**Kick-off: room-service robot for hotels**

Hotel chains want parcels and meals taken from the desk to the room without sending staff. We will build an indoor delivery robot with one locked cabin. It calls the lift by radio, opens its own door for the guest, takes touch input on top and shows advertising on its back.

**Load and cabin**
- 20 kg payload; a cabin of at least 35 litres gross; a parcel of 190 × 200 × 350 mm must fit.
- Cabin opening between 350 and 1,000 mm above the floor.

**Size**
- At most 700 mm long, 550 mm wide, 1,150 mm high; at most 65 kg empty.
- Must turn round in a 750 mm passage.

**Driving**
- 1.2 m/s; 8 degree ramps with full load; 20 mm sills at a run; 30 mm lift gaps.
- Fully laden stop from full speed within 0.4 m on polished floor (friction 0.4).
- If power fails: at rest within 1 m on the level, slowed to at most 0.8 m/s on the ramp.
- Six hours on a charge, 24 V system.

**Door**
- Pushes a hand with no more than 50 N along its travel. Gaps between its moving parts follow ISO 13854 for fingers.
- Staff can open the locked cabin with a flat battery.

**Must fit**
- The hotels' dock: 29.4 V, 6 A, two contacts 38 and 56 mm above the floor, at the robot's back.
- The advertisers' format: 19.5 inch panel, upright, picture 240 × 432 mm.

**Surroundings**
- Carpet, stone and lift floors; spilt drinks; daily wiping; luggage knocks.

**Business**
- 1,500 a year, a middle-priced product.
- We are a service-robot builder with hand assembly. Tooling money goes to what guests see and touch; there is none for press dies inside. The upper half must come off for service without stripping the covers.

---

## What 75 kg asks of two tyres

I allow 55 kg empty, so 75 kg laden.

- **Ramp:** 75 × 9.81 × sin 8° = 102 N, plus about 22 N rolling drag. At a 70 mm wheel radius that is 4.4 N m a wheel. A 5.5 inch hub motor gives 5 N m rated and 9 peak.
- **Stop in 0.4 m:** 1.2² / 0.8 = 1.8 m/s², or 135 N. At friction 0.4 the tyres must carry 338 N between them.
- **Speed:** 164 rpm on a 140 mm tyre is 1.2 m/s.
- **Energy:** 24 V × 30 Ah over six hours allows 120 W. The electronics and lights take about 53 W, which leaves 67 W for driving and losses.

The drive wheels stand in the middle, 400 mm apart, so the robot turns on the spot in a circle of about 650 mm. Four 75 mm casters steady it. Crossing a 30 mm gap squarely, such a wheel sinks only 3 mm. The wheels are 32 mm wide, since a 24 mm one could drop into a gap that the robot turns on.

## Choices that shape the robot

| Question | Taken | Rejected, and why |
|---|---|---|
| Tyre grip | Each drive wheel shares a rocker with a front caster | Fixed wheels: a front caster on a 20 mm sill lifts them 20 × 202/384 = 10.5 mm, and drive is lost. Wheels on springs alone: 338 N set for the laden stop leaves an empty robot 200 N on four casters |
| Door | Leaf carried forward and aside on parallel links | Side hinge: the 326 mm leaf sweeps its full width into the corridor; on links it comes forward 180 mm |
| Lidar | In a slot at the waist, 361 mm up | On the roof it looks over bags and low tables |
| Door drive | Self-locking worm with a slipping clutch | Worm alone: no hand could open the door with the power off |

## Keeping half the weight on the tyres

The rocker's pivot is 90 mm ahead of the axle. The trailing caster touches 92 mm ahead of the pivot, so the tyre takes 92/182, about half, of the pivot's load, payload included. A spring over an oil damper adds to it. I estimate 370 N on both tyres laden, and more in a stop. The wheel moves about 20 mm up and 15 mm down against the casters, between rubber stops.

The arm is a 30 × 22 mm aluminium bar. A screwed cap clamps the axle's flats. The cap bridges a gap, so its M6 screws get only 4 N m and threadlocker. Two 3 mm steel cheeks hold the pivot pin.

## Stopping without power

The hub motors have no friction brake. The stop button or the controller first makes the servo driver brake. About a second later a relay cuts the supply and the brake board shorts the motor phases, as it does in any power failure. The drag is estimated at 155 N at 1 m/s. Without counting rolling drag, that gives 75 × 1.2 / 155 = 0.58 m on the level, and a creep of 102/155 = 0.66 m/s on the ramp. The robot can still be pushed aside.

## A cabin door that yields

Two cranked arms on an upright 14 mm hexagon shaft carry the leaf. A follower of the same 190 mm length keeps it square to the body. Arms, follower and jamb stay 25 mm apart.

- **Needed:** the foam seal pushes back with 12.6 N, or 2.4 N m at the shaft.
- **Given:** the worm gearmotor has 3 N m rated, and 110 degrees take 2.5 s.
- **Limit:** the clutch slips at 6 N m, or 6/0.19 = 32 N at the leaf.
- **Bearings:** a 3 kg door, open with its centre about 260 mm from the shaft, gives 7.7 N m. That is 16 N sideways on each of two bearings 0.48 m apart, besides the door's weight.

A spring drops an 8 mm bolt through a steel rail on the leaf, and a 5 N solenoid lifts it. A pull ring behind the rear hatch does the same by cable: its first 10 mm lift the bolt, and the next 25 mm push the leaf 23 mm ajar.

The arms sweep through the front of the cabin. A lift-out tray with a cut-away front corner keeps the load behind them and catches spills.

## Two halves, joined at the waist

The chassis is a 5 mm steel base plate, four posts and a 4 mm steel deck. The battery sits low, behind the drive axle. The body is a frame of its own: two 4 mm aluminium plates on four 20 mm extruded uprights. It stands on four steel spacers behind the lidar. A 100 N push sideways at 0.95 m puts 62 N m into this joint, at most 270 N on a rear spacer.

## What the main families are made of

| Pieces | Material | Process | What it asks |
|---|---|---|---|
| Shells, skirt, collar, liner, tray | ABS | Injection moulding | Mostly 3 mm walls, draft, tongues behind seams, floating screws |
| Top cap | PC-ABS | Injection moulding | Openings along the pull |
| Belt and skirt lenses, tinted windows that follow the skin | PC | Injection moulding | Windows bonded on ledges |
| Side lamp lenses, round window in the cap | Acrylic | Laser | Flat outlines |
| Bumper | EPDM | Rubber moulding | One section led round the base |
| Base plate, battery tray and hood, caster bridges | Steel S235 | Laser, bend, powder coat | Inner radius of one thickness |
| Deck, cheeks, brackets, door rail | Steel S235 | Laser, bend, zinc | Reamed pin holes |
| Floor and head plates, door panel | Aluminium 5052 | Laser | Flat; threads in the two frame plates |
| Swing arms | Aluminium 6061 | Sawn bar, milled | All pockets open upward |
| Uprights | Aluminium 6063 | Sawn extrusion | A screw port for M6 |
| Shaft, journals, pins, waist spacers | Free-cutting steel | Sawn or turned bar | Clip grooves, plain diameters |
| Charging block and strips | Acetal; nickel-plated brass | Milled; sawn | Strips screwed from behind |
| Seals, gaskets, cushions | Foam | Die-cut | Flat outlines |

Moulds pay at 1,500 a year on surfaces that guests see. Laser-cut sheet needs no press dies.

**Bought:** hub motors, casters, dampers, battery, servo driver, computer, lidar, cameras, both screens, door motor, lock and bearings.

## Leads across moving joints

Motor cables loop from the rockers to clips on the base plate. The door's light lead follows the upper arm. The trunk rises through the waist behind the lidar and up a rear upright. Trunk and skirt leads part at plugs behind the hatch.

## Building and servicing

1. Fit sensors, bumper, rear casters and both drive units to the base plate.
2. Add battery, electronics shelf, deck, skirt and collar.
3. Build the body on its own stand: frame, rear shell, liner, surround, side shells, door, drive, cap.
4. Lower it on the spacers, drive four M6 screws through the cabin floor, lay in the tray, join the plugs, clamp the release cable and close the hatch.

For service the body comes off the same way, with its covers on.

## Check against the brief

| Target | Verdict |
|---|---|
| 700 × 550 × 1,150 mm | Met: 608 × 499 × 1,004; 549 wide with the wider stance, where 1 mm is too little for a rubber moulding's tolerance, so the redrawn bumper must stand less proud |
| 65 kg empty | About 55 kg estimated; to be weighed |
| Turn in 750 mm | Met: about 650 mm; at most 700 with the wider stance |
| 20 kg payload | Drive sized for it; to be tested |
| 35 litres; parcel | Met: 40 litres gross, and about 215 × 225 × 410 mm behind the arms. Only some 22 litres lie over the tray |
| Opening at 350 to 1,000 mm | Met: 432 to 884 mm |
| 1.2 m/s, 8° ramp | Torque met by calculation: 4.4 of 5 N m. Uphill, weight moves off the tyres, so grip is to be tested |
| 20 mm sills | To be tested; needs a run-up of about 0.5 m/s |
| 30 mm gaps | Met: 3 mm drop when crossed squarely. If the robot turns on the gap, a caster wheel can come to lie along it. A 24 mm wide one would drop in; at 32 mm, with edges rounded by 6 mm, it rests on both sides and sinks 6 − √(6² − 5²) = 2.7 mm |
| Stop in 0.4 m | Estimated 0.34 m; to be tested |
| Power failure | 0.58 m and 0.66 m/s calculated; to be tested |
| Six hours at 24 V | 120 W available; to be tested |
| 50 N at the door | 32 N at the leaf by the clutch setting; to be tested. Missed at the buffer, with 103 N, and at the hangers, until both are changed as in the next row |
| Finger gaps | Met at arms, follower and jamb: 25 mm. Missed at the leaf's edge, which shuts to 2 mm, at the hangers that the arms turn under, and at the rubber buffer that the follower meets when fully open; there the motor's torque and the clutch limit the force, at the edge to 32 N, but at the buffer, 58 mm from the follower's pivot, 6 N m still gives 6/0.058 = 103 N, and more at the hangers, nearer the arms' pins. The hangers need covers that keep fingers out and clear the turning arms; their shape is still to be worked out. The follower must reach its buffer, so no cover can close that gap: the door's stop must move above the head plate, out of reach, where room and strength are still to be checked. No door shuts with 25 mm left at its edge: will the buyer take 32 N there? |
| Opening with a flat battery | Provided, once the hatch's two screws are out; pull estimated at 90 N, to be tested |
| Dock, display | Met in size: strips at 38 and 56 mm; opening 1 mm larger than the picture all round. The charging leads are laid out for 6 A behind an 8 A fuse; the pack's charging voltage isn't shown, and must be ordered as 29.4 V |
| Spills, wiping, knocks | Tray, drip films and bumper provided; to be tested. Drag on carpet is to be measured, for the ramp and the six hours |
| Service, no press dies | Met: once its plugs and the release cable are parted behind the hatch, four screws under the tray free the body, covers on; sheet parts are laser-cut and bent |
| Lift call by radio, touch input | Touch panel with Wi-Fi and 4G provided; the link to the lifts is still to be settled with the buyer |
| Middle price | Not costed; parts, moulds and assembly must be priced before release |

Risks I don't accept:

- Nothing holds the robot at rest on a ramp without power, so it creeps off even after the stop button. The drive wheels need spring-applied brakes of more than 102 × 0.07/2 = 3.6 N m each, with a hand release for pushing it aside. Whether they go into the hubs or onto the rockers, and what feeds them, is still to be worked out.
- An empty robot tips at an estimated 98 N pushed sideways at 0.95 m, less than the 100 N reckoned for the waist. The stance, casters included, must widen within the brief's 550 mm: 25 mm a side gives 98 + 540 × 0.025/0.95 = 112 N, and a turning circle of 700 mm at most. The rockers yield under such a push, so this is still to be tested. Base plate, skirt and bumper must be redrawn round the new stance.

Smaller points that stay open:

- Laden, backing from rest over a 5 mm lip needs friction of about 0.57, more than polished stone gives. The robot must be programmed to turn and take such lips forwards; the grip for that is to be worked out.
- The slim bumper has little stroke, so lidar, camera and sonars must slow the robot before it touches. To what speed has yet to be calculated.
- Two bumper tabs end close to the swivelling rear casters, 2.6 mm from the wheel's sweep; the casters' play must be checked against that.

The model that follows still lacks the brakes, the wider stance, the hanger covers and the new door stop; all four hold up its release.

design.py (build123d, millimetres) builds the pieces and their assembly, and ends with product, the parts list, where each made piece names the folder of its shop programs. Its other words: bodies: what moves as one, the first standing still; joins: how the copies of a body hold; joints: a tree, each at 0 in the pose drawn; stops: copies that meet at the end of a range; loops: pins that close a linkage; couples: gears, screws, belts and cables; followers: pushed along until they touch; rolls: how it runs on the floor; springs: their two ends; cables: drawn only; order: each copy with the way it comes from, and how far; show: about six seconds of the product at work; along: threaded on before the wire is fixed; carries: the load of its use; yearly: how many are made in a year; spec: the ratings, loads, sizes and flows of such a product; drives: what moves each axis; tools: tool points with their payload; harnesses: wires and cables with their ends, holds and runs, cut to length. Part 1 of 5:

FILE: design.py
"""Hotel delivery robot: two hub wheels on sprung rockers, four casters, one cabin behind a plug door, a display on its back."""
import math
from bisect import bisect
from functools import cache, partial

from build123d import *


# x points forward, y to the robot's left; the origin lies on the floor between the drive wheels.
ADD, CUT, COMMON = Mode.ADD, Mode.SUBTRACT, Mode.INTERSECT
LEFT, RIGHT = 1, -1
SIDES = (LEFT, RIGHT)
FAR = 400


def pair(x, y):
    """A place and its twin on the right."""
    return [(x, y), (x, -y)]


def across(y, z):
    """The same, seen from the front."""
    return [(y, z), (-y, z)]


def grid(length, width, centre=(0, 0)):
    return [(centre[0] + i * length / 2, centre[1] + j * width / 2) for i in (1, -1) for j in (1, -1)]


def polar(radius, angle, centre=(0, 0)):
    return centre[0] + radius * math.cos(math.radians(angle)), centre[1] + radius * math.sin(math.radians(angle))


def tan(angle):
    return math.tan(math.radians(angle))


# ---- Mouldings
WALL, DRAFT, SEAM, BOND = 3, 1, 0.5, 0.1
SHUT_OFF = 5  # the lean of faces on which a mould's halves shut
BOSS_D, PILOT_D, SMALL_BOSS_D, SMALL_PILOT_D = 7.6, 3.3, 5.8, 2.3  # for 4.2 and 2.9 thread-forming screws
CLEAR = {2.5: 2.9, 3: 3.4, 4: 4.5, 5: 5.5, 6: 6.6}  # ISO 273 medium
COARSE_D = 4.8  # ISO 273 coarse, for M4
FLOAT_D = 5.5  # the screws of the large covers float 0.65 each way, for shrinkage and warmth
LAP_W, LAP_T, LAP_GAP, LAP_ROOT = 6, 2, 0.3, 2.4  # tongues behind the seams
RIB_H, RIB_T, RIB_Y, RIB_ZS = 8, 1.3, 169, (520, 640, 770)
CORNER_R, COLLAR_CORNER_R, ROOT_R = WALL / 2, 1.2, WALL / 4  # inside corners between walls, and at the roots of ribs
GATE_ROOM, GATE_POCKET_D = 1, 8  # the room that a gate's vestige stands in
PANE_T, PANE_GAP, LEDGE = 1.5, 0.5, 3  # each window is bonded on a ledge in a rebate

# ---- Skin: height, reach to the front, to the rear, to each side, fullness in front and behind (2 is round, 6 nearly square)
BODY_ROWS = (
    (370, 233, 233, 233, 2, 2),
    (392, 230, 230, 230, 2, 2),
    (430, 220, 225, 222, 2.2, 2.15),
    (500, 206, 215, 209, 2.8, 2.65),
    (590, 192, 204, 197, 4.1, 3.7),
    (694, 181, 197, 189, 5.6, 5),
    (830, 177, 202, 193, 6, 5.8),
    (1010, 172, 211, 200, 6, 6.5),
)
SKIRT_ROWS = (
    (90, 308, 275, 240, 2.7, 3),
    (120, 302, 270, 239.5, 2.65, 2.9),
    (150, 290, 260, 239, 2.52, 2.7),
    (185, 273, 248, 238.3, 2.33, 2.4),
    (232, 252, 240, 237.4, 2.1, 2.1),
    (285, 241, 237.5, 236.3, 2, 2),
    (340, 235, 235, 235, 2, 2),
)
CAP_ROW = (175, 212, 200, 6, 7)
CROWN_ROW = (72, 170, 106, 9, 5)
OUTLINE_POINTS = 48

# ---- Skirt, hatch and bumper
SKIRT_Z, CREASE_Z, SKIRT_TOP, SKIRT_FLANGE_R = 69, 90, 334, 204  # skirt and collar part under the slot
HATCH_HALF, HATCH_TOP, HATCH_R = 154, 298, 40
HATCH_SCREWS = across(92, 82)
STRIP_HALF, STRIP_Z, STRIP_H = 130, 160, 32
GAUGE_Z, GAUGE_W, GAUGE_H = 316, 45, 18
SWITCH_AT, SWITCH_X, SWITCH_D = (22, 96), -269, 16
REAR_SONAR, FRONT_SONARS, SONAR_D = (0, 196), [(-55, 104), (0, 104), (55, 104)], 20
PINHOLE_AT, PINHOLE_D, CORNER_HOLES, CORNER_HOLE_D = (-37, 198), 4, across(145, 83), 6
LIGHT_Y, LIGHT_Z, LIGHT_L, LIGHT_W = 112, 186, 112, 18
VENT_Y, VENT_Z, VENT_L, VENT_H, VENT_PITCH, VENTS = 108, 290, 50, 3.5, 7.5, 6
SONAR_SQUEEZE = 0.5
EYE_Z, EYE_W, EYE_H = 284, 98, 38  # depth camera window
TONGUE_Y, TONGUE_W, TONGUE = 45, 16, ((1, -2.5), (1, 0), (3.5, 0), (3.5, 7), (5.7, 7), (5.7, -2.5))
BUMPER_FACE = ((7.5, 26), (9.5, 38), (9, 50), (6.5, 62), (2, 68))  # how far proud of the skirt, height
BUMPER_INSIDE, BUMPER_END = 8, 166.5
BUMPER_LIP = ((-3.2, 68), (-3.4, 71), (-4.8, 73.5), (-BUMPER_INSIDE, 73.5))  # it stands inside the skirt's lower edge
BUMPER_BACK = (*BUMPER_LIP, (-BUMPER_INSIDE - 0.6, 38.5), (-4, 38.5), (-3.4, 60), (2.4, 60), (4, 26))

# ---- Waist
WAIST_R, WAIST_TOP, RIM_T = 235, 392, 4.4
SLOT_Z, SLOT_H, SLOT_NOSE, SLOT_SWEEP, SLOT_DRAFT = 361, 28, 112, 36, 0.7
COLLAR_WELLS = [(-185, 0), *pair(-15, 105)]
COLLAR_SCREWS = pair(-20, 215)
COLLAR_PORTS, COLLAR_PORT_D = across(63, 373), 6
RING_R, RING_T, RING_H, RING_GAP = 232, 2.5, 8, 0.8  # the ring that shuts the collar's mouth and centres the shells
LIDAR_X, LIDAR_W, LIDAR_PITCH = 158, 56, 43

# ---- Upper body
SHELL_Z, LAP_Z = WAIST_TOP + SEAM, WAIST_TOP + RING_H + 1.5
RIM_Z, RIM_KNEE, RIM_SLOPE, KNEE_R = 984, -92, 11.5, 200
FRONT_SEAM, REAR_SEAM = 147, 136
BELT_Z, BELT_H, BELT_DEPTH, BELT_PROUD, LENS_T = 692, 26, 4, 1, 2.4
BELT_RELIEF = (BELT_Z - BELT_H / 2 - 5, BELT_Z + BELT_H / 2 + 5)  # tongues and jambs give way to the back of the groove
LED_W, LED_T, LED_PITCH = 10, 2, 1000 / 60
DOOR_HALF_OUTLINE = ((82, 409), (163, 424), (163, 903), (69, 922), (57, 904), (0, 911))
DOOR_GAP, DOOR_CORNER = 2, 9
BROW_HALF_OUTLINE = ((0, 916), (54, 910), (70, 940))
LOZENGE_HALF_OUTLINE = ((10, -27), (52, -BELT_H / 2), (190, -BELT_H / 2), (190, BELT_H / 2), (52, BELT_H / 2), (10, 27))
BADGE_HALF_OUTLINE = ((8, -19), (40, -9), (40, 9), (8, 19))
HOUSING_X, HOUSING_LEAN, HOUSING_HALF, HOUSING_H, HOUSING_CHAMFER = -210, 2, 150, 500, 16
PICTURE_W, PICTURE_H, PICTURE_DROP = 240, 432, 258  # 19.5 inch panel
DISPLAY_W, DISPLAY_H, DISPLAY_T, PICTURE_MARGIN = 256, 452, 11, 1
OPENING = (PICTURE_W + 2 * PICTURE_MARGIN, PICTURE_H + 2 * PICTURE_MARGIN)
# Each screen lies on a foam gasket. Rails and strap seat on their bosses, and press it only through pads squeezed from 3 to 2
GASKET_T, SCREEN_PAD, SCREEN_PAD_T, PAD_GAP = 1, (16, 20, 3), 3, 2
RAIL_DEPTH = WALL + GASKET_T + DISPLAY_T + PAD_GAP
KEEPER_L, KEEPER_T, KEEPER_H, KEEPER_PLAY, KEEPER_PITCHES = 8, 1.6, 9, 0.4, (160, 360)  # ribs that carry and centre the display
STOP_DROP, STOP_WELL, STOP_DEPTH, STOP_HOLE = 546, (64, 50, 17), 22, 16.25  # IEC 60947-5-1 16 mm panel hole
POD_X, POD_SLANT, POD_WALL = -5, 14, 2.5
PAD_ROWS = ((186, 78, 972, 797), (201, 61, 957, 809))  # y, half width, top, bottom
POD_ROWS = ((201, 60, 957, 810), (213, 51.5, 938, 812), (237, 46, 900, 815))
POD_GAP_Y, POD_GAP_Z, POD_BRIDGE = (212, 233), (800, 885), 16  # the gap runs round the lower end to a bridge between the two slides
POD_LAND = 1.5  # taken off the shoulder's tip, which ends in a land
BAR_Z, BAR_L, BAR_H = 928, 82, 18
POD_SCREWS, SPEAKER_AT, SPEAKER_D = [(-30, 895), (6, 890)], (POD_X, 856), 32
CAP_LIP, CAP_RISE, CAP_TOP, RIDGE_R = 6, 24, 1004, 55
SCREEN_X, SCREEN_L, SCREEN_W, SCREEN_T, SCREEN_BORDER = 3, 128, 200, 20, 6
DISPLAY_GASKET = ((DISPLAY_W, DISPLAY_H, 2), (OPENING[0] + 1, OPENING[1] + 1, 2))
SCREEN_GASKET = ((SCREEN_L + 2 * SCREEN_BORDER, SCREEN_W + 2 * SCREEN_BORDER, 10), (SCREEN_L + 2, SCREEN_W + 1, 4))
BEVEL_W, BEVEL_H = 3.5, 1.8  # round both screens
SKY_X, SKY_D, SKY_T, SKY_HOLE = -140, 54, 1, 20
GRILLE_AT, GRILLE_PITCH, GRILLE_COUNT = (-142, 135), (10.5, 12), (5, 5)
MIC_X, MIC_PITCH, MIC_Z, MIC_H = 112, 32, 950, 4.4
MICS = [*pair(0, 1.5 * MIC_PITCH), *grid(8, MIC_PITCH)]
MEMBRANE_T, VENT_MEMBRANE, MIC_MEMBRANE = 0.3, (56, 62), (19, 110)

# ---- Cabin and upper frame
CABIN_BACK, CABIN_HALF, CABIN_Z, CABIN_TOP, CABIN_R = -168, 148, 432, 884, 11
LINER_X = 146
SURROUND_X, DOORWAY_Z = LINER_X + WALL, (CABIN_Z + CABIN_TOP) / 2
SURROUND_GATES = [(bearing, CABIN_TOP - DOORWAY_Z if bearing % 180 else CABIN_HALF) for bearing in range(0, 360, 90)]
FLOOR_Z, HEAD_Z, FRAME_T = 423, 890, 4
FLOOR_TOP, HEAD_TOP = FLOOR_Z + FRAME_T, HEAD_Z + FRAME_T
CABIN_PAD, CABIN_PAD_TS = (16, 240, 3), (3, 6)
CABIN_PAD_XS = [LINER_X - (FLOOR_TOP + t + WALL - CABIN_Z) / tan(DRAFT) for t in CABIN_PAD_TS]
UPRIGHT_W, UPRIGHT_Y, UPRIGHT_XS = 20, 165, (70, -105)
SHELL_SCREW_ZS = (520, 640, 850)
SHELL_SCREWS = [(x, z) for x in UPRIGHT_XS for z in SHELL_SCREW_ZS]
CLEAT = 12
LINER_SCREWS = [*across(40, FLOOR_Z - CLEAT / 2), *across(40, HEAD_TOP + CLEAT / 2)]
SEAL_LAND, SEAL_W, SEAL_T, SEAL_SQUEEZE = 7, 6, 6, 1.8
PANEL_X, PANEL_T = SURROUND_X + SEAL_T - SEAL_SQUEEZE, 3
DOOR_SCREWS = [place for y, z in ((95, 520), (125, 655), (125, 810)) for place in across(y, z)]
RAIL_SCREWS = [place for drop in (130, 390) for place in across(138, -drop)]
ANGLE_T, ANGLE_LEG, ANGLE_W, ANGLE_HOLE, REAR_RISE, RAIL_T = 2, 24, 16, 15, 28, 4
REAR_SEATS = [Vector(x, side * y, z + REAR_RISE) for x, y, z in ((-190, 138, HEAD_TOP), (-198, 60, FLOOR_TOP)) for side in SIDES]
CAP_SEATS = [(x, side * 126, z) for x, z in ((30, 962), (-100, 984)) for side in SIDES]
STRAP_BEND, STRAP_T, STRAP_PAD_X = 78, 1.5, 58
STRAP_SEATS = [(way * (STRAP_BEND + 12), 0, RIM_Z + CAP_RISE - (way * STRAP_BEND - RIM_KNEE) * tan(RIM_SLOPE) - (WALL + GASKET_T + SCREEN_T + PAD_GAP) * math.hypot(1, tan(RIM_SLOPE))) for way in (-1, 1)]
SKY_SEATS = [(SKY_X, side * 17, CAP_TOP - 16) for side in SIDES]
MIC_EARS, MIC_PLUG_Y = pair(-14, 45), -25
MIC_SEATS = [(MIC_X + x, y, MIC_Z) for x, y in MIC_EARS]
# An addressable strip passes its data one way, so each takes its lead at the first pixel, through a hole in the groove.
BELT_LEAD_X, DOOR_LEAD_Y, LEAD_HOLE, LEAD_SHIFT, POD_LEAD, BELT_CLIP = -161, -148, 12, 3, -30, (735, 126)
SHELL_GATE_X, DOOR_GATE_Y, GATE_HOLE = -45, -20, 8
ACCESS_HOLE, STUD_HOLE, DOOR_STOP_HOLE, SHAFT_HOLE, PEG_HOLE, LEAD_BORE, TRUNK_BORE = 11, 16, 20, 26, 13, 4, 22
# The tray keeps the load behind the sweep of the door's arms, catches spills, and lifts out for washing.
DISH_OUTLINE, DISH_H, DISH_T, PEG = ((-160, -124), (100, -124), (100, -70), (60, 85), (60, 106), (-160, 124)), 30, 2.5, (12, 9, 2.5)

# ---- Chassis
BASE_Z, BASE_T, DECK_Z = 33, 5, 327
BASE_TOP, DECK_TOP = BASE_Z + BASE_T, DECK_Z + FRAME_T
DECK_R, POST_D, POST_NOTCH, PILLAR_D = 226, 20, 18, 16
POSTS = [*pair(98, 182), *pair(-90, 186)]
SPACERS = [*pair(50, 45), *pair(-140, 115)]
TRUNKS, TRUNK_HOLE = pair(-78, 156), 28
SKIRT_SCREWS = [polar(216, angle) for angle in range(30, 360, 60)]
BUMPER_BEARINGS = [side * angle for angle in (7, 50, 70, 114, 157) for side in SIDES]
TAB_SLEEVE_D, TAB_SLEEVE_L, TAB_FLANGE = 6, 2.7, (12, 0.8)
# Drop sensors stand ahead of the front casters, ahead of the drive wheels and at the tail. They stop the robot from 0.4 m/s, in 45 mm;
# it drives faster only where the depth camera sees level floor.
DROP_SENSORS = [(x, side * y, side * turn) for x, y, turn in ((279, 92, 20), (118, 212, 78), (-224, 24, 90)) for side in SIDES]
DROP_PITCH, DROP_H = 24, 12
CHARGE_X, CHARGE_T, CHARGE_HALF, CHARGE_ZS, CHARGE_EARS = -272, 14, 62, (26, 68), 50
CONTACT_L, CONTACT_H, CONTACT_T, CONTACT_SUNK, CONTACT_ZS, CONTACT_PITCH = 80, 8, 10, 5, (56, 38), 50
CONTACT_X, CONTACT_HOLE = CHARGE_X - CHARGE_T + CONTACT_SUNK, 4.6

# ---- Wheels and suspension
WHEEL_D, WHEEL_W, TRACK, AXLE_D, AXLE_FLATS = 140, 45, 400, 15, 13  # 5.5 inch hub motor
AXLE_Z = WHEEL_D / 2
# Each arm is a rocker, with the drive wheel behind its pivot and a front caster before it: the tyres carry half the weight, payload included.
ARM_Y, ARM_W, ARM_H, ARM_TAIL, PIVOT_X, PIVOT_Z, ARM_DROOP, ARM_BUMP = 149, 30, 22, -45, 90, 65, 6.5, 8.5
RISER_L, BEAM_T, BEAM_NECK_X, BEAM_PAD = 45, 12, 142, 60
ARM_TOP, ARM_NOSE, ARM_RANGE = PIVOT_Z + ARM_H / 2, PIVOT_X + RISER_L / 2, [-ARM_DROOP, ARM_BUMP]
AXLE_END = ARM_Y - ARM_W / 2 - 6
# The clamp bridges the axle's flat with a gap under its ends: its four screws get threadlocker and 4 N m, crosswise.
CLAMP_L, CLAMP_T, ARM_PITCH = 46, 8, (29, 15)
CLAMP_SCREWS, BEAM_SCREWS = grid(*ARM_PITCH), grid(*ARM_PITCH, (PIVOT_X, 0))
PIN_D, PIN_PLAY, BUSH_WALL, CHEEK_GAP, CHEEK_T = 10, 0.04, 1, 32.6, 3
PIN_GRIP, PIN_L, PIN_HEAD, CLIP_GROOVE = CHEEK_GAP + 2 * CHEEK_T + 0.7, 43, (14, 2.5), (8, 1.1)  # DIN 6799 groove
DAMPER_X, DAMPER_L, DAMPER_PIN, DAMPER_SLOT = 45, 125, 8, (28, 14, 4.5)
SPRING_D, SPRING_WIRE, SPRING_COILS, SPRING_FREE = 28, 4, 11, 90  # 137 N: it shifts load from the front caster to the tyre, and keeps the tail down in a stop
DAMPER_RANGE = [round(polar(PIVOT_X - DAMPER_X, swing)[1], 2) for swing in ARM_RANGE]
DAMPER_TOP, SPRING_ZS = PIVOT_Z + DAMPER_L, (90, 172)
FOOT_XS, FOOT_L, FOOT_H, FOOT_SCREW_ZS, FOOT_PITCH = (-62, 126), 16, 45, (63, 76), 16
STOP_ROLL_D, STOP_ROLL_L, BUFFER_D, BUFFER_H = 20, CHEEK_GAP - 0.4, 12, 8
STOP_ROLL = tuple(Vector(ARM_TAIL + 10 - PIVOT_X, (ARM_H + STOP_ROLL_D) / 2).rotate(Axis.Z, -ARM_BUMP) + Vector(PIVOT_X, PIVOT_Z))[:2]
BUFFER_X = PIVOT_X + BUFFER_D / 2 - (PIVOT_Z - ARM_H / 2 * math.hypot(1, tan(ARM_DROOP)) - BASE_TOP - BUFFER_H) / tan(ARM_DROOP)
CHEEK_PINS = [(PIVOT_X, PIVOT_Z), (DAMPER_X, DAMPER_TOP), STOP_ROLL]
FRONT_CASTER, WELL_STRETCH = (204, 120), 5
REAR_CASTERS = [(-180, side * 126, side * 50) for side in SIDES]
CASTER_D, CASTER_W, CASTER_TRAIL, CASTER_H, CASTER_PITCH, CASTER_WELL, CASTER_PLATE_T = 75, 32, 22, 95, 46, 126, 2.5  # wider than a 30 mm lift gap
BRIDGE_T, BRIDGE_W, BRIDGE_SPAN, BRIDGE_L, BRIDGE_FEET = 3, 60, 126, 176, grid(158, 40)
CLINCH_D, CLINCH_L, CLINCH_GRIP = 5, 15, 0.08

# ---- Battery and electronics
TRAY_BACK, TRAY_FRONT, TRAY_Z, TRAY_T, TRAY_HALF, SHELF_T = -255, 9, 100, 4, 104, 3
HATCH_SEATS = [*((place, 9, TRAY_BACK) for place in HATCH_SCREWS), (SWITCH_AT, SWITCH_D + 5, SWITCH_X + WALL)]
TRAY_TOP, MAT_T = TRAY_Z + TRAY_T, 6
BATTERY_X, BATTERY_L, BATTERY_W, BATTERY_H = -110, 176, 160, 160
MAT_SIZE, MAT_HOLE = (BATTERY_L - 4, BATTERY_W - 4, 6), 14
BATTERY_PILLARS = [*pair(-182, 35), *pair(-60, 60)]
HOOD_T, HOOD_L, HOOD_PLAY, HOOD_SCREWS = 2, 140, 1.5, grid(100, 186, (BATTERY_X, 0))
CUSHION, CUSHION_T, CUSHION_GAP, BATTERY_STOP_W = (16, 96, 3), 6, 4, 100  # foam squeezed by 2 takes up the pack's own tolerance
SHELF_X, SHELF_Z, SHELF_L, SHELF_W, SHELF_PILLARS = 112, 162, 154, 204, grid(70, 180, (85, 0))
DRIVER_X, DRIVER_SIZE = 135, (97, 150, 31)
DRIVER_SCREWS = grid(50, 120, (DRIVER_X, 0))
BOARD_T, BOARD_EDGE, STANDOFF_L, STANDOFF_D = 1.6, 6, 12, 4.2
POWER_BOARD, HEAD_BOARD, HEAD_BOARD_X = (150, 160), (100, 120), -60
BOARD_POSTS = {POWER_BOARD: [(69, -17), (0, 5)]}  # beside those in the corners
BRAKE_BOARD, BRAKE_BOARD_X, MOTOR_PLUG_X, MOTOR_PLUG_Y = (70, 96), 150, -23, 24
COMPUTER_X, COMPUTER_SIZE = -105, (120, 116, 42)
COMPUTER_SCREWS = grid(75, 75, (COMPUTER_X, 0))  # VESA 75
EYE_X, EYE_TILT, EYE_DROP, EYE_PITCH = 204, 20, 26, 45  # it sees the floor from 0.2 m ahead of the bumper onward
EYE_SCREWS = pair(EYE_X + 11, EYE_PITCH / 2)
FAN_X, FAN_Y, FAN_W, FAN_PITCH = 168, -92, 50, 40
BROW_CAMERA_X, BROW_CAMERA_Z = 129, 924.5

# ---- Door drive
SHAFT, LINK_L, LINK_BEARING, DOOR_SWING = (113, 125), 190, -87, 110
# The follower sets the leaf's angle on a lever of 52 mm when shut and 45 when open. Arms, follower and jamb stay 25 mm apart (ISO 13854, fingers).
ELBOW_L, ELBOW_LAG, FOLLOWER_OFFSET, FOLLOWER_BEARING = 48, 46, 85, 235
TIP, STUD = polar(LINK_L, LINK_BEARING, SHAFT), polar(FOLLOWER_OFFSET, FOLLOWER_BEARING, SHAFT)
FOLLOWER_TIP = polar(LINK_L, LINK_BEARING, STUD)
LINK_T, LINK_W, HUB_D, HEX, PIVOT_D, END_PLAY, SHAFT_FLOAT = 10, 18, 30, 14, 8, 0.5, 1
ARM_ZS = (460, 825)
HANGER_T, HANGER_W, HANGER_DROP = 4, 44, 20
HANGER_ZS = [z + LINK_T + BUSH_WALL for z in ARM_ZS]
HANGER_SCREWS = [(TIP[1] + side * 14, z - HANGER_DROP) for z in HANGER_ZS for side in SIDES]
DOOR_RAIL_Z, DOOR_RAIL_T, DOOR_RAIL_YS, DOOR_RAIL_DROP = 873, 3, (-143, 60), 16
DOOR_RAIL_SCREWS = [(y, DOOR_RAIL_Z - DOOR_RAIL_DROP) for y in (-130, -90, 48)]
PIVOT_L, PIVOT_HEAD, PIVOT_PILOT = LINK_T + BUSH_WALL + END_PLAY, (14, 2), (7, 2.5)
FOLLOWER_Z = DOOR_RAIL_Z - END_PLAY - LINK_T
LOWER_SEAT, UPPER_SEAT, BEARING_SECTION, BEARING_W = 12, 17, 4.5, 5  # bearings 6801 and 6803
BEARING_PRESS, BEARING_SLIP, BUSH_PRESS = 0.01, 0.01, 0.04  # inner rings on k5 seats, outer rings in H7 bores
CUP_D, CUP_H, CUP_SHOULDER = 44, 7, 1.2
CUP_SCREWS = [polar(17.5, angle) for angle in (90, 210, 330)]
# The stud floats 0.75 each way; it is tightened with the door shut flat on its seal.
STUD_D, STUD_FLANGE, STUD_SCREWS = 12, (35, 3), pair(0, 12.5)
# The open door's follower meets a rubber buffer, which takes a shove before clutch, cam and switch feel it.
DOOR_STOP_LEVER, DOOR_STOP_D, DOOR_BUFFER_D, DOOR_BUFFER_L = 58, 16, 20, LINK_T + 2 * END_PLAY
DOOR_STOP = polar((LINK_W + DOOR_BUFFER_D) / 2, LINK_BEARING + DOOR_SWING + 90, polar(DOOR_STOP_LEVER, LINK_BEARING + DOOR_SWING, STUD))
# The cam's D-shaped bore sits on a flat of the journal, down on that flat's shoulder; its set screw bears on the flat.
CAM_Z, CAM_T, CAM_D, CAM_FLAT, CAM_LEVER, CAM_PLAY, JOURNAL_FLAT, GRUB_BEARING = 903.2, 6, 24, 9, 17, 0.1, 8, LINK_BEARING - 90
MOTOR_Z, MOUNT_T, MOUNT_XS, MOUNT_YS, MOUNT_FOOT = 914, 2, (-29, 29), (-54, 24), 20
SPIGOT_D, SPIGOT_L, SPIGOT_TAPER, MOTOR_SHAFT_D, MOTOR_FLAT = 9, 14, (1.5, 4), 8, 3
# The motor drives through a tolerance ring that slips at 6 N m: a hand can move the unlocked door with 32 N, and the worm takes no more.
CLUTCH_D, CLUTCH_BORE, CLUTCH_L, CLUTCH_FLANGE, SOCKET_DEPTH, RING_SQUEEZE = 14, 12.5, 11, (15, 1), 12, 0.05
JOURNAL_D, NOSE_STEP, NOSE_L, JOURNAL_END = 22, 2.6, 2, 16
SHAFT_END = ARM_ZS[1] + LINK_T + SPIGOT_L
LOWER_JOURNAL, UPPER_JOURNAL = ARM_ZS[0] - FLOOR_Z, HEAD_TOP - ARM_ZS[1] - LINK_T - SHAFT_FLOAT
GEARBOX_SCREWS = grid(28, 40, (0, -11))
MOUNT_SCREWS = [(x, y) for x in (MOUNT_XS[0] + 7, MOUNT_XS[1] - 7) for y in (MOUNT_YS[0] - 13.5, MOUNT_YS[1] + 13.5)]
# Both limit switches trip after 1.5 of their 6 mm. The door's panel presses one, 0.8 before it is home; the cam's flat presses the other, 3 degrees before the end.
LIMIT_AXIS, LIMIT_CASE, LIMIT_REACH, LIMIT_TRAVEL, LIMIT_STROKE, PLUNGER_D = 12, (16, 10, 16), 13, 6, 2.3, 5
LIMIT_SCREWS = [(-20.5, 0), (-28, 0)]
SHUT_SWITCH, OPEN_SWITCH = ((face + LIMIT_STROKE - LIMIT_REACH, y) for face, y in ((PANEL_X, -76), (SHAFT[0] - CAM_FLAT, SHAFT[1] + CAM_LEVER)))
# A spring drops the lock's bolt through the door rail; its solenoid, or the release cable behind the hatch, lifts it.
LOCK, LOCK_CASE, LOCK_SCREWS, BOLT_D, BOLT_PLAY, BOLT_Z, BOLT_STROKE = (124, -108), (26, 26, 34), pair(0, 18), 8, 1, 870, 10
# When the released door is opened by hand, the dropped bolt passes the raked edge of the rail's tongue and a groove across the follower.
BOLT_GROOVE_X, BOLT_GROOVE_W, BOLT_GROOVE_DEPTH, TONGUE_RAKE = round(math.dist(LOCK, STUD)), 14, 4.5, 22
# The release cable's wire ends on the lock, and its sheath on a sprung slide. The first 10 mm of a pull lift the bolt; the next 25 drive the slide
# against the door's panel, slip the clutch, and leave the leaf 23 mm ajar, with its edge free for the fingers.
EJECTOR_T, EJECTOR_STROKE, EJECTOR_GAP, EJECTOR_Y, EJECTOR_W, EJECTOR_NOSE, EJECTOR_TAIL = 2.5, 25, 2, -139, 14, 8, (20, 24)
EJECTOR_GUIDES, GUIDE_PLAY, DOOR_AJAR = [(60, EJECTOR_Y), (110, EJECTOR_Y)], 0.3, 7
WIRE_Y, WIRE_Z, LOCK_NOSE = -104, HEAD_TOP + 14, (12, 6)
RETURN_D, RETURN_WIRE, RETURN_COILS, RETURN_FREE, RETURN_L = 16, 1.1, 10, 66, 48  # 8 N at rest, more than the bolt's spring
LOCK_BACK = LOCK[0] - LOCK_CASE[0] / 2
EJECTOR_X = LOCK_BACK - RETURN_L - EJECTOR_T
# The cable belongs to the body. Its ring and thumb nut drop through the eye of a keyhole in collar and deck, and the nut clamps it in the deck's slot.
RELEASE_SEAT, RELEASE_BEARING, RELEASE_SLOT, RELEASE_EYE_D, RELEASE_DOWN_X = (-165, -100), 28, 24, 29, -177
RELEASE_EYE, RELEASE_STROKE = polar(RELEASE_SLOT, RELEASE_BEARING, RELEASE_SEAT), BOLT_STROKE + EJECTOR_STROKE
FERRULE_D, FERRULE_FLATS, FERRULE_BORE, PULL_RING = 6, 10, 3, (26, 20, 4)
UPPER_FERRULE, LOWER_FERRULE = (10, 11), (16, 24)  # lengths of hexagon and thread
HEX_PLAY = 0.15  # the hexagon bar's flats are left as drawn, within 0.12
MOTOR_PLAY, GRUB_D, GRUB_L, SPACER_TUBE = 0.05, 3, 4, (20, 1.5)
DOOR_LEAD_HOLE, PANEL_LEAD_HOLE = (72, 122), (-80, 700)
CLIP_LIFT, CLIP_PAD, CLIP_BORES = 2, 0.25, {"Small clip": 2.4, "Sensor clip": 3, "Medium clip": 3.8, "Large clip": 4.8, "Motor clip": 7, "Battery clip": 9.2}
SKIRT_CLIPS = [*(("Sensor", bearing, 215) for bearing in range(-125, -40, 25)), ("Small", -28, 140), ("Small", 0, 215, BOND)]


# ======== Features that the pieces share ========
def plane(axis, at):
    """A sketch plane square to an axis. Its coordinates are (y, z), (x, z) or (x, y)."""
    return {"x": Plane.YZ.offset(at), "y": Plane.XZ.offset(-at), "z": Plane.XY.offset(at)}[axis]


def pad(sketch, axis, start, end, mode=ADD, taper=0):
    """Extrudes a flat sketch along an axis; a taper narrows it toward the end."""
    way = {"x": (1, 0, 0), "y": (0, 1, 0), "z": (0, 0, 1)}[axis]
    for face in sketch.faces():
        face = plane(axis, start) * face
        toward = Vector(way) * math.copysign(1, end - start)
        face = face if face.normal_at().dot(toward) > 0 else -face
        extrude(face, abs(end - start), dir=toward, taper=taper, mode=mode)


def polygon(points, radius=0, grow=0):
    """A polygon with round corners, its sides moved out by grow."""
    points = [Vector(p) for p in points]
    if sum(a.cross(b).Z for a, b in zip(points, points[1:] + points[:1])) < 0:
        points.reverse()
    normals = [(b - a).normalized().cross(Vector(0, 0, 1)) for a, b in zip(points, points[1:] + points[:1])]
    corners = [p + (m + n) * (grow / (1 + m.dot(n))) for p, m, n in zip(points, normals[-1:] + normals, normals)]
    with BuildSketch() as sketch:
        Polygon(*[(p.X, p.Y) for p in corners], align=None)
        if radius:
            fillet(sketch.vertices(), radius)
    return sketch.sketch


def symmetric(half, rise=0):
    """The whole outline from its left half."""
    return [(u, v + rise) for u, v in half] + [(-u, v + rise) for u, v in reversed(half) if u]


def rectangle(width, height, centre=(0, 0), radius=0, angle=0):
    with BuildSketch() as sketch:
        with Locations(centre):
            RectangleRounded(width, height, radius, rotation=angle) if radius else Rectangle(width, height, rotation=angle)
    return sketch.sketch


def slots(places, length, width, angle=0):
    with BuildSketch() as sketch:
        with Locations(*places):
            SlotOverall(length, width, rotation=angle)
    return sketch.sketch


def circles(places, d):
    with BuildSketch() as sketch:
        with Locations(*places):
            Circle(d / 2)
    return sketch.sketch


def block(xs, ys, zs, radius=0, mode=ADD):
    pad(rectangle(abs(xs[1] - xs[0]), abs(ys[1] - ys[0]), (sum(xs) / 2, sum(ys) / 2), radius), "z", *zs, mode)


def rods(axis, places, d, start, end, mode=ADD):
    way = -1 if axis == "y" else 1
    extrude(plane(axis, start) * circles(places, d), way * (end - start), mode=mode)


def holes(axis, places, d, start, end):
    rods(axis, places, d, start, end, CUT)


def cone(start, way, d, length, draft, mode=ADD):
    """A drafted round feature: d across at its start, widening along its way."""
    add(Solid.make_cone(d / 2, d / 2 + length * tan(draft), length, Plane(start, z_dir=way)), mode=mode)


def feet(part):
    """The edges round whatever stands on a face of a part, or is sunk in it."""
    return [edge for face in part.faces() for foot in face.inner_wires() for edge in foot.edges()]


def creases(part, least=30):
    """The edges at which the faces of a part meet at an angle."""
    normals = {}
    for face in part.faces():
        for edge in face.edges().filter_by(lambda edge: edge.length > BOND):
            normals.setdefault(edge, []).append(face.normal_at(edge @ 0.5))
    return ShapeList(edge for edge, (first, *rest) in normals.items() if rest and first.get_angle(rest[0]) > least)


def bosses(way, seats, d=BOSS_D, pilot=PILOT_D):
    """Cored screw bosses, each given by its seat and the distance from there to the wall."""
    with BuildPart() as posts:
        for seat, reach in seats:
            cone(seat, way, d, reach + 1.6, 0.6)
    with BuildPart() as cores:
        for seat, reach in seats:
            cone(seat, way, pilot, reach - 0.8, -0.5)
    add(posts.part)
    add(cores.part, mode=CUT)


# ======== The skin ========
def row_at(rows, z):
    """The sizes at a height, on a smooth curve through the rows."""
    k = min(max(bisect([row[0] for row in rows], z) - 1, 0), len(rows) - 2)
    step = rows[k + 1][0] - rows[k][0]
    t = (z - rows[k][0]) / step

    def slope(j, i):
        low, high = rows[max(j - 1, 0)], rows[min(j + 1, len(rows) - 1)]
        return (high[i] - low[i]) / (high[0] - low[0]) * step

    return [(1 + 2 * t) * (1 - t) ** 2 * rows[k][i] + t * (1 - t) ** 2 * slope(k, i) + t * t * (3 - 2 * t) * rows[k + 1][i] + t * t * (t - 1) * slope(k + 1, i) for i in range(1, 6)]


def plan_point(row, angle):
    """The point of a superelliptic plan at a bearing from the front."""
    front, rear, half, full_front, full_rear = row
    c, s = polar(1, angle)
    reach, n = (front, full_front) if c > 0 else (rear, full_rear)
    return Vector(c, s) * ((abs(c) / reach) ** n + (abs(s) / half) ** n) ** (-1 / n)


def plan_normal(row, angle):
    return (plan_point(row, angle + 0.1) - plan_point(row, angle - 0.1)).normalized().cross(Vector(0, 0, 1))


def skin_point(rows, z, angle, inset=0):
    row = row_at(rows, z)
    normal = plan_normal(row, angle)
    lean = (plan_point(row_at(rows, z + 0.5), angle) - plan_point(row_at(rows, z - 0.5), angle)).dot(normal)
    return plan_point(row, angle) - normal * (inset * math.hypot(1, lean)) + Vector(0, 0, z)


def skin_at(rows, z, inset=0, x=None, y=None, rear=False):
    """The point of the skin at a height and a given x (on the left) or y (in front or behind)."""
    low, high = (180, 0) if y is None else (270, 90) if rear else (-90, 90)
    for _ in range(24):
        middle = (low + high) / 2
        point = skin_point(rows, z, middle, inset)
        low, high = (middle, high) if (point.X < x if y is None else point.Y < y) else (low, middle)
    return point


BEARINGS = [360 * k / OUTLINE_POINTS - 90 for k in range(OUTLINE_POINTS)]


def ring(points):
    return Wire([Edge.make_spline(points, periodic=True, parameters=list(range(len(points) + 1)))])


def skin_loft(rows, inset, count):
    heights = [rows[0][0] + (rows[-1][0] - rows[0][0]) * k / (count - 1) for k in range(count)]
    return Solid.make_loft([ring([skin_point(rows, z, a, inset) for a in BEARINGS]) for z in heights])


@cache
def body(inset):
    """The upper body, inset from its skin."""
    return skin_loft(BODY_ROWS, inset, 13)


def foot_ring(z, inset):
    """The plan of the skirt's crease, which the bumper and the base plate follow."""
    return ring([skin_point(SKIRT_ROWS, CREASE_Z, a, inset) + Vector(0, 0, z - CREASE_Z) for a in BEARINGS])


@cache
def bell(inset):
    """The flared base, with the upright band under its crease."""
    flare = skin_loft(SKIRT_ROWS, inset, 26).faces().sort_by(Axis.Z)
    band = Solid.make_loft([foot_ring(CREASE_Z - drop, inset - drop * tan(DRAFT)) for drop in (40, 0)], True).faces().sort_by(Axis.Z)
    return Solid(Shell([*flare[1:], *band[:-1]])).fix()


def sonar_seat(y, z, way):
    """The plane that touches the base's skin in front (way 1) or behind, looking outward."""
    at, normal = max(bell(0).find_intersection_points(Axis((0, y, z), (way, 0, 0))), key=lambda hit: hit[0].X * way)
    normal = normal * math.copysign(1, normal.X * way)
    return Plane(at, x_dir=Vector(0, 0, 1).cross(normal), z_dir=normal)


SONAR_SEATS = [*(sonar_seat(*place, 1) for place in FRONT_SONARS), sonar_seat(*REAR_SONAR, -1)]


def rim_z(x):
    """The height of the body's rim."""
    blend = KNEE_R * tan(RIM_SLOPE / 2)
    run = x - RIM_KNEE
    return RIM_Z - tan(RIM_SLOPE) * (max(run, 0) if abs(run) > blend else (run + blend) ** 2 / (4 * blend))


def side_view(bottom, rise=0, top=None, radius=KNEE_R):
    """All between a level and the rim, lifted by rise."""
    top = top or RIM_Z + rise
    knee = RIM_KNEE + (RIM_Z + rise - top) / tan(RIM_SLOPE)
    with BuildSketch() as sketch:
        add(polygon([(-FAR, bottom), (FAR, bottom), (FAR, rim_z(FAR) + rise), (knee, top), (-FAR, top)]))
        fillet(sketch.vertices().sort_by_distance((knee, top, 0))[0], radius)
    return sketch.sketch


def door_outline(grow):
    return polygon(symmetric(DOOR_HALF_OUTLINE), DOOR_CORNER, grow)


def drafted(outline, axis, start, end, grow=0, draft=DRAFT, mode=ADD):
    """A prism of outline(grow) that widens from its start to its end."""
    loft([plane(axis, start) * outline(grow), plane(axis, end) * outline(grow + abs(end - start) * tan(draft))], ruled=True, mode=mode)


# The face of the display housing: its coordinates are y, the height from the rim, and the depth into the robot.
BACK = Plane((HOUSING_X, 0, RIM_Z), x_dir=(0, 1, 0), z_dir=(1, 0, -tan(HOUSING_LEAN)))
# The cap's front slope: x down the slope from the middle of the screen.
SLOPE = Plane((SCREEN_X, 0, rim_z(SCREEN_X) + CAP_RISE), x_dir=(1, 0, -tan(RIM_SLOPE)), z_dir=(tan(RIM_SLOPE), 0, 1))


def housing(inset, start=None):
    """The box round the rear display."""
    half = ((HOUSING_HALF - HOUSING_CHAMFER / 2, -HOUSING_H), (HOUSING_HALF, HOUSING_CHAMFER - HOUSING_H), (HOUSING_HALF, 40))
    depths = (inset if start is None else start, 90)
    with BuildPart() as box:
        loft([BACK.offset(depth) * polygon(symmetric(half), 8 - inset, depth * tan(2 * DRAFT) - inset) for depth in depths], ruled=True)
        if start is None:
            fillet(box.faces().sort_by(Axis.X)[0].edges(), CORNER_R if inset else WALL)
    return box.part


def pod_outline(y, half, top, bottom, inset=0):
    half, top, bottom = half - inset, top - inset * 1.9, bottom + inset
    with BuildSketch(plane("y", y)) as sketch:
        with BuildLine():
            Polyline((POD_X + half, bottom + half), (POD_X + half, top - half * tan(POD_SLANT)), (POD_X - half, top + half * tan(POD_SLANT)), (POD_X - half, bottom + half))
            ThreePointArc((POD_X - half, bottom + half), (POD_X, bottom), (POD_X + half, bottom + half))
        make_face()
    return sketch.sketch


def side_belt(grow):
    return rectangle(2 * FAR, BELT_H - 1 + 2 * grow, (0, BELT_Z))


def door_belt(grow):
    return polygon(symmetric(LOZENGE_HALF_OUTLINE, BELT_Z), 0, grow - 0.3)


def belt_groove(outline, axis, inset):
    with BuildPart() as groove:
        drafted(outline, axis, REAR_SEAM - 10, WAIST_R, inset)
        add(body(BELT_DEPTH + inset), mode=CUT)
    return groove.part


def side_form(inset):
    """The left flank with its belt groove and the pad that the pod stands on."""
    (y0, *root), (y1, *face) = PAD_ROWS
    with BuildPart() as form:
        add(body(inset))
        loft([pod_outline(y0 - inset, *root, inset / 3), pod_outline(y1 - inset, *face, inset / 3)])
        fillet(form.faces().filter_by(Plane.XZ).edges() if inset else feet(form.part), CORNER_R)
        add(belt_groove(side_belt, "y", inset), mode=CUT)
    return form.part


def side_bounds(shrink=0):
    """What the seams, the door and the display housing leave to the left shell."""
    gap = SEAM + shrink
    with BuildPart() as bounds:
        pad(polygon([(-FAR, REAR_SEAM + gap), (0, REAR_SEAM + gap), (20, FRONT_SEAM + gap), (FAR, FRONT_SEAM + gap), (FAR, FAR), (-FAR, FAR)]), "z", SKIRT_TOP, CAP_TOP + 20)
        pad(door_outline(DOOR_GAP + shrink), "x", 110, FAR, CUT)
        add(housing(-gap, -40), mode=CUT)
    return bounds.part


def pod_key():
    """A rib."""
    root, half, _, bottom = POD_ROWS[0]
    with BuildPart() as key:
        block((POD_X - 36, POD_X + 36), (root, root + 2.8), (bottom, bottom + half))
        add(pod_form(POD_WALL + 0.3), mode=COMMON)
        cone((POD_X, root, bottom + half), (0, 1, 0), 2 * (half - POD_WALL - 2.6), WALL, DRAFT, CUT)
    return key.part


def side_ribs():
    """Level ribs that tie the bosses to the shell's free edges"""
    root = RIB_T / 2 + (WAIST_R - RIB_Y) * tan(0.6)
    with BuildPart() as ribs:
        for z in RIB_ZS:
            pad(polygon([(RIB_Y, z - RIB_T / 2), (WAIST_R, z - root), (WAIST_R, z + root), (RIB_Y, z + RIB_T / 2)]), "x", -FAR, FAR)
        add(body(WALL - 1), mode=COMMON)
        add(body(WALL + RIB_H), mode=CUT)
    return ribs.part


def depth_of(point):
    """How far a point on the left lies under the skin."""
    return skin_at(BODY_ROWS, point.Z, WALL, x=point.X).Y + WALL - point.Y


@cache
def make_left_shell():
    seat, (pod_root, _, _, pod_bottom) = UPRIGHT_Y + UPRIGHT_W / 2, POD_ROWS[0]
    with BuildPart() as shell:
        add(side_form(0))
        add(side_bounds(), mode=COMMON)
        pad(side_view(SHELL_Z), "y", 0, FAR, COMMON)
        add(side_form(WALL), mode=CUT)
        add(pod_key())
        add(side_ribs())
        roots = [edge for edge in creases(shell.part) if any(abs(edge.center().Z - z) < RIB_T for z in RIB_ZS) and abs(depth_of(edge @ 0.5) - WALL) < 0.3]
        fillet(roots, ROOT_R)
        bosses((0, 1, 0), [((x, seat, z), skin_at(BODY_ROWS, z, WALL, x=x).Y - seat) for x, z in SHELL_SCREWS])
        holes("y", POD_SCREWS, CLEAR[4], seat, FAR)
        holes("y", [(POD_X, pod_bottom - GATE_POCKET_D / 4)], GATE_POCKET_D, pod_root - GATE_ROOM, pod_root)  # for the pod's gate
        holes("y", [SPEAKER_AT], SPEAKER_D + 0.5, seat, FAR)
        holes("y", [polar(POD_LEAD, -POD_SLANT, (POD_X, BAR_Z - 10))], 20, seat, FAR)  # the pod light's lead
        holes("y", [(BELT_LEAD_X + LEAD_SHIFT, BELT_Z)], LEAD_HOLE, REAR_SEAM, FAR)  # the belt's lead
        holes("y", [(SHELL_GATE_X, BELT_Z)], GATE_HOLE, seat, FAR)  # where the sprue is drilled out
    return shell.part


def mirrored(piece):
    with BuildPart() as twin:
        add(piece)
        mirror(about=Plane.XZ, mode=Mode.REPLACE)
    return twin.part


def make_right_shell():
    return mirrored(make_left_shell())


def belt_lens(outline, axis):
    """A channel-shaped lens that fills the belt groove and covers its LED strip."""
    with BuildPart() as channel:
        drafted(outline, axis, WAIST_R, REAR_SEAM - 20, -WALL)
        add(body(LENS_T - BELT_PROUD), mode=COMMON)
    with BuildPart() as lens:
        drafted(outline, axis, REAR_SEAM - 10, WAIST_R, -BOND)
        add(body(-BELT_PROUD), mode=COMMON)
        add(body(BELT_DEPTH - BOND), mode=CUT)
        add(channel.part, mode=CUT)
    return lens.part


@cache
def make_left_belt_lens():
    with BuildPart() as lens:
        add(belt_lens(side_belt, "y"))
        add(side_bounds(), mode=COMMON)
        split(bisect_by=plane("y", lens.part.bounding_box().min.Y + GATE_ROOM - SEAM), keep=Keep.BOTTOM)  # the gate is at its rear end
    return lens.part


def make_right_belt_lens():
    return mirrored(make_left_belt_lens())


def pod_form(inset):
    with BuildPart() as form:
        loft([pod_outline(*row, inset) for row in POD_ROWS])
        if inset:
            split(bisect_by=plane("y", POD_ROWS[-1][0] - inset))
        fillet(form.faces().sort_by(Axis.Y)[-1].edges(), POD_WALL / 2 if inset else 2)
    return form.part


def pod_gap():
    return rectangle(POD_GAP_Y[1] - POD_GAP_Y[0], POD_GAP_Z[1] - POD_GAP_Z[0], (sum(POD_GAP_Y) / 2, sum(POD_GAP_Z) / 2), 4)


@cache
def make_left_pod():
    (root, _, top, _), face = POD_ROWS[0], POD_ROWS[-1][0]
    with BuildPart() as pod:
        add(pod_form(0))
        add(pod_form(POD_WALL), mode=CUT)
        split(bisect_by=Plane((POD_X, root, top - POD_LAND), z_dir=(tan(POD_SLANT), tan(3 * DRAFT), 1)), keep=Keep.BOTTOM)
        for way in (1, -1):
            pad(pod_gap(), "x", POD_X + way * POD_BRIDGE / 2, way * FAR, CUT)
        pad(rectangle(BAR_L, BAR_H, (POD_X, BAR_Z), 4, -POD_SLANT), "y", root, face, CUT)
        bosses((0, 1, 0), [((x, root, z), face - POD_WALL - root - 1) for x, z in POD_SCREWS])
    return pod.part


def make_right_pod():
    return mirrored(make_left_pod())


def stop_well(inset):
    width, height, radius = STOP_WELL
    with BuildPart() as well:
        grows = {depth: inset + (STOP_DEPTH - depth) * tan(12) for depth in (STOP_DEPTH + inset, -10)}
        loft([BACK.offset(depth) * rectangle(width + 2 * grow, height + 2 * grow, (0, -STOP_DROP), radius + grow) for depth, grow in grows.items()], ruled=True)
        fillet(well.faces().sort_by(Axis.X)[-1].edges(), CORNER_R + inset)
    return well.part


def bevel(face, width, height, centre, radius, inward):
    """Bevels a screen's opening; inward is the sense of the face's normal that points into the wall."""
    grows = {BEVEL_H * (1 - share) * inward: BEVEL_W * share for share in (-0.2, 1.2)}
    loft([face.offset(depth) * rectangle(width + 2 * grow, height + 2 * grow, centre, radius + grow) for depth, grow in grows.items()], ruled=True, mode=CUT)


def flanks(start, end, inset, zs):
    """All outside an inset of the skin between two distances from the middle, on both sides of the front."""
    with BuildPart() as room:
        for side in SIDES:
            block((100, FAR), (side * start, side * end), zs)
        add(body(inset), mode=CUT)
    return room.part


def rear_zone(grow):
    """The rear shell's share of the body, seen from behind."""
    with BuildPart() as zone:
        block((-FAR, -100), (-REAR_SEAM - grow, REAR_SEAM + grow), (SKIRT_TOP, RIM_Z - HOUSING_H + 20))
        add(housing(-grow, -40))
    return zone.part


def rear_lap_room():
    """Where the rear shell's tongues lie behind the side shells"""
    with BuildPart() as room:
        add(rear_zone(LAP_W))
        block((-FAR, 0), (-FAR, FAR), (LAP_Z, RIM_Z - 1), mode=COMMON)
    return room.part

def rear_lap(root, inset):
    """The tongues with their roots, down to an inset of the skin."""
    with BuildPart() as tongue:
        add(rear_lap_room())
        add(rear_zone(-root), mode=CUT)
        add(body(inset), mode=CUT)
    return tongue.part


def rear_form(inset):
    with BuildPart() as form:
        add(body(inset))
        split(bisect_by=BACK.offset(inset + 1))
        add(housing(inset))
        add(stop_well(inset), mode=CUT)
    return form.part


def display_keepers():
    """Two ribs under the display and two at each side."""
    with BuildSketch() as ribs:
        with Locations(*across(KEEPER_PITCHES[0] / 2, -PICTURE_DROP - (DISPLAY_H + KEEPER_L) / 2)):
            Rectangle(KEEPER_T, KEEPER_L)
        with Locations(*grid(DISPLAY_W + 2 * KEEPER_PLAY + KEEPER_L, KEEPER_PITCHES[1], (0, -PICTURE_DROP))):
            Rectangle(KEEPER_L, KEEPER_T)
    return ribs.sketch


def make_rear_shell():
    sill = RIM_Z - HOUSING_H
    with BuildPart() as backing:
        add(rear_lap_room())
        block((-FAR, 0), (-FAR, FAR), BELT_RELIEF, mode=CUT)
        add(body(WALL + LAP_GAP), mode=COMMON)
    with BuildPart() as hollow:
        add(rear_form(WALL))
        fillet(feet(hollow.part), CORNER_R)
        add(rear_lap(LAP_ROOT, WALL + LAP_GAP + LAP_T), mode=CUT)
    with BuildPart() as shell:
        add([body(0), housing(0)])
        block((-FAR, 0), (-REAR_SEAM, REAR_SEAM), (SKIRT_TOP, sill + 10), mode=COMMON)
        fillet(shell.edges().filter_by(GeomType.BSPLINE).filter_by_position(Axis.Z, sill - WALL, sill + WALL).sort_by(SortBy.LENGTH)[-1], CORNER_R)
        add(housing(0))
        add(backing.part)
        pad(side_view(SHELL_Z), "y", -FAR, FAR, COMMON)
        add(stop_well(0), mode=CUT)
        add(hollow.part, mode=CUT)
        bevel(BACK, *OPENING, (0, -PICTURE_DROP), 2, 1)
        extrude(BACK.offset(WALL) * rectangle(*OPENING, (0, -PICTURE_DROP), 2), -2 * WALL, mode=CUT)
        extrude(BACK.offset(WALL) * display_keepers(), KEEPER_H, taper=DRAFT)
        extrude(BACK * circles([(0, -STOP_DROP)], STOP_HOLE), 2 * STOP_DEPTH, mode=CUT)
        rails = [(BACK.from_local_coords((*place, RAIL_DEPTH)), RAIL_DEPTH - WALL) for place in RAIL_SCREWS]
        upper = [(seat, BACK.to_local_coords(seat).Z - WALL) for seat in REAR_SEATS[:2]]
        lower = [(seat, seat.X - skin_at(BODY_ROWS, seat.Z, WALL, y=seat.Y, rear=True).X) for seat in REAR_SEATS[2:]]
        bosses(-BACK.z_dir, rails + upper + lower)
    return shell.part


def door_form(inset):
    with BuildPart() as form:
        add(body(inset))
        add(belt_groove(door_belt, "x", inset), mode=CUT)
    return form.part


def make_door_skin():
    seat = PANEL_X + PANEL_T
    with BuildPart() as door:
        add(door_form(0))
        pad(door_outline(0), "x", 110, FAR, COMMON)
        add(door_form(WALL), mode=CUT)
        bosses((1, 0, 0), [((seat, y, z), skin_at(BODY_ROWS, z, WALL, y=y).X - seat) for y, z in DOOR_SCREWS])
        holes("x", [(DOOR_LEAD_Y + LEAD_SHIFT, BELT_Z)], LEAD_HOLE, seat, FAR)  # the belt's lead
        holes("x", [(DOOR_GATE_Y, BELT_Z)], GATE_HOLE, seat, FAR)  # where the sprue is drilled out
    return door.part


def badge_outline(grow=0):
    return polygon(symmetric(BADGE_HALF_OUTLINE, BELT_Z), 5, grow)


def make_door_lens():
    with BuildPart() as lens:
        add(belt_lens(door_belt, "x"))
        pad(door_outline(0), "x", 110, FAR, COMMON)
        pad(badge_outline(BOND), "x", 110, FAR, CUT)
    return lens.part


def pane(form, outline, start, end, outside, inside):
    """A window that follows the skin between two insets."""
    with BuildPart() as window:
        pad(outline, "x", start, end)
        add(form(outside), mode=COMMON)
        add(form(inside), mode=CUT)
    return window.part


def window_seat(form, outline, start, end):
    """What a wall gives up for a window: a rebate for the pane, and the opening inside its ledge."""
    with BuildPart() as seat:
        pad(outline(PANE_GAP), "x", start, end)
        add(form(PANE_T + BOND), mode=CUT)
        pad(outline(-LEDGE), "x", start, end)
    return seat.part


def make_badge():
    return pane(body, badge_outline(), 110, FAR, -BELT_PROUD - 0.5, LENS_T - BELT_PROUD)


def brow_outline(grow=0):
    return polygon(symmetric(BROW_HALF_OUTLINE), 4, grow)


def make_brow_window():
    with BuildPart() as window:
        add(pane(body, brow_outline(), 110, FAR, 0, PANE_T))
        pad(side_view(SHELL_Z), "y", -FAR, FAR, COMMON)
    return window.part


def cabin_outline(grow):
    return rectangle(2 * (CABIN_HALF + grow), CABIN_TOP - CABIN_Z + 2 * grow, (0, DOORWAY_Z), CABIN_R + grow)


def ejector_way(rise=0):
    """The opening for the ejector's nose"""
    return rectangle(EJECTOR_NOSE + 2, EJECTOR_T + 2 + rise, (EJECTOR_Y, HEAD_TOP + (EJECTOR_T + rise) / 2), 1)


def surround_form(inset, behind):
    """The front of the body, inset from its skin, with the recess that the door shuts into, taken so far behind its face."""
    with BuildPart() as recess:
        drafted(door_outline, "x", SURROUND_X - behind, WAIST_R + 30, DOOR_GAP - 0.5 + behind * 0.8, 0.6)
        fillet(recess.faces().sort_by(Axis.X)[0].edges(), CORNER_R + behind / 3)
    with BuildPart() as form:
        add(body(inset))
        add(recess.part, mode=CUT)
    return form.part


def jamb_relief(inset):
    """The notch in each jamb behind the belt groove; its ends lean"""
    low, high = BELT_RELIEF
    with BuildPart() as notch:
        add(flanks(CABIN_HALF + SEAL_LAND + 5, FAR, inset, (WAIST_TOP, CAP_TOP)))
        drafted(lambda grow: rectangle(2 * FAR, high - low + 2 * grow, (0, BELT_Z)), "x", LINER_X - 20, WAIST_R, 0, SHUT_OFF, COMMON)
    return notch.part


def make_door_surround():
    """Brow, sill and both jambs in one frame; outside the seams it lies behind the side shells."""
    with BuildPart() as hollow:
        add(surround_form(WALL, WALL))
        add(flanks(FRONT_SEAM - LAP_ROOT, FRONT_SEAM + LAP_W, WALL + LAP_GAP + LAP_T, (LAP_Z, CAP_TOP)), mode=CUT)
        between_tongues = creases(hollow.part).filter_by_position(Axis.Y, LAP_W - FRONT_SEAM, FRONT_SEAM - LAP_W)
        fillet(between_tongues.filter_by_position(Axis.Z, LAP_Z, RIM_Z), CORNER_R)
    with BuildPart() as surround:
        add(surround_form(0, 0))
        pad(side_view(SHELL_Z), "y", -FAR, FAR, COMMON)
        split(bisect_by=plane("x", LINER_X - 1))
        add(flanks(FRONT_SEAM, FAR, WALL + LAP_GAP, (WAIST_TOP, CAP_TOP)), mode=CUT)
        add(jamb_relief(BELT_DEPTH + WALL + LAP_GAP), mode=CUT)
        add(hollow.part, mode=CUT)
        pad(cabin_outline(0), "x", LINER_X, SURROUND_X, CUT)
        add(window_seat(body, brow_outline, SURROUND_X + 10, FAR), mode=CUT)
        holes("x", LINER_SCREWS, FLOAT_D, LINER_X, SURROUND_X)
        holes("x", [(SHUT_SWITCH[1], HEAD_TOP + LIMIT_AXIS)], PLUNGER_D + 2, LINER_X, SURROUND_X)
        pad(ejector_way(), "x", LINER_X, SURROUND_X, CUT)
    return surround.part


@cache
def roof(inset):
    """The cap: a low lip, hipped slopes all round, and a crown that is level behind and falls to the front."""
    eaves = [plan_point(CAP_ROW, a) - plan_normal(CAP_ROW, a) * inset for a in BEARINGS]
    crown = [plan_point(CROWN_ROW, a) for a in BEARINGS]
    sections = [
        [p * 1.015 + Vector(0, 0, HEAD_Z) for p in eaves],
        [p + Vector(0, 0, rim_z(p.X) + CAP_LIP - 0.8 * inset) for p in eaves],
        [p + Vector(0, 0, rim_z(p.X) + CAP_RISE + 2 - 1.05 * inset) for p in crown],
        [p * 0.9 + Vector(0, 0, CAP_TOP + 30) for p in crown],
    ]
    with BuildPart() as form:
        add(Solid.make_loft([ring(points) for points in sections], True))
        pad(side_view(HEAD_Z - 10, CAP_RISE - inset / SLOPE.z_dir.Z, CAP_TOP - inset, RIDGE_R), "y", -FAR, FAR, COMMON)
    return form.part


def under_roof(x, y):
    return max(point.Z for point, _ in roof(WALL).solid().find_intersection_points(Axis((x, y, 0), (0, 0, 1))))


def make_top_cap():
    with BuildPart() as cap:
        add(roof(0))
        pad(side_view(HEAD_Z - 20, BOND), "y", -FAR, FAR, CUT)
        add(roof(WALL), mode=CUT)
        pad(rectangle(SCREEN_L * SLOPE.z_dir.Z, SCREEN_W, (SCREEN_X, 0), 3), "z", HEAD_Z, CAP_TOP + 1, CUT)
        bevel(SLOPE, SCREEN_L, SCREEN_W, (0, 0), 3, -1)
        holes("z", [(SKY_X, 0)], SKY_D + 0.4, CAP_TOP - SKY_T, CAP_TOP)
        holes("z", [(SKY_X, 0)], SKY_HOLE, HEAD_Z, CAP_TOP)
        with BuildSketch(plane("z", HEAD_Z)):
            with Locations(*pair(*GRILLE_AT)):
                with GridLocations(*GRILLE_PITCH, *GRILLE_COUNT):
                    Circle(2)
            with Locations(*shifted(MICS, (MIC_X, 0))):
                Circle(1.5)
        extrude(amount=FAR, mode=CUT)
        bosses((0, 0, 1), [((x, y, z), under_roof(x, y) - z) for x, y, z in CAP_SEATS])
        bosses((0, 0, 1), [((x, y, z), under_roof(x, y) - z) for x, y, z in STRAP_SEATS + SKY_SEATS + MIC_SEATS], SMALL_BOSS_D, SMALL_PILOT_D)
    return cap.part
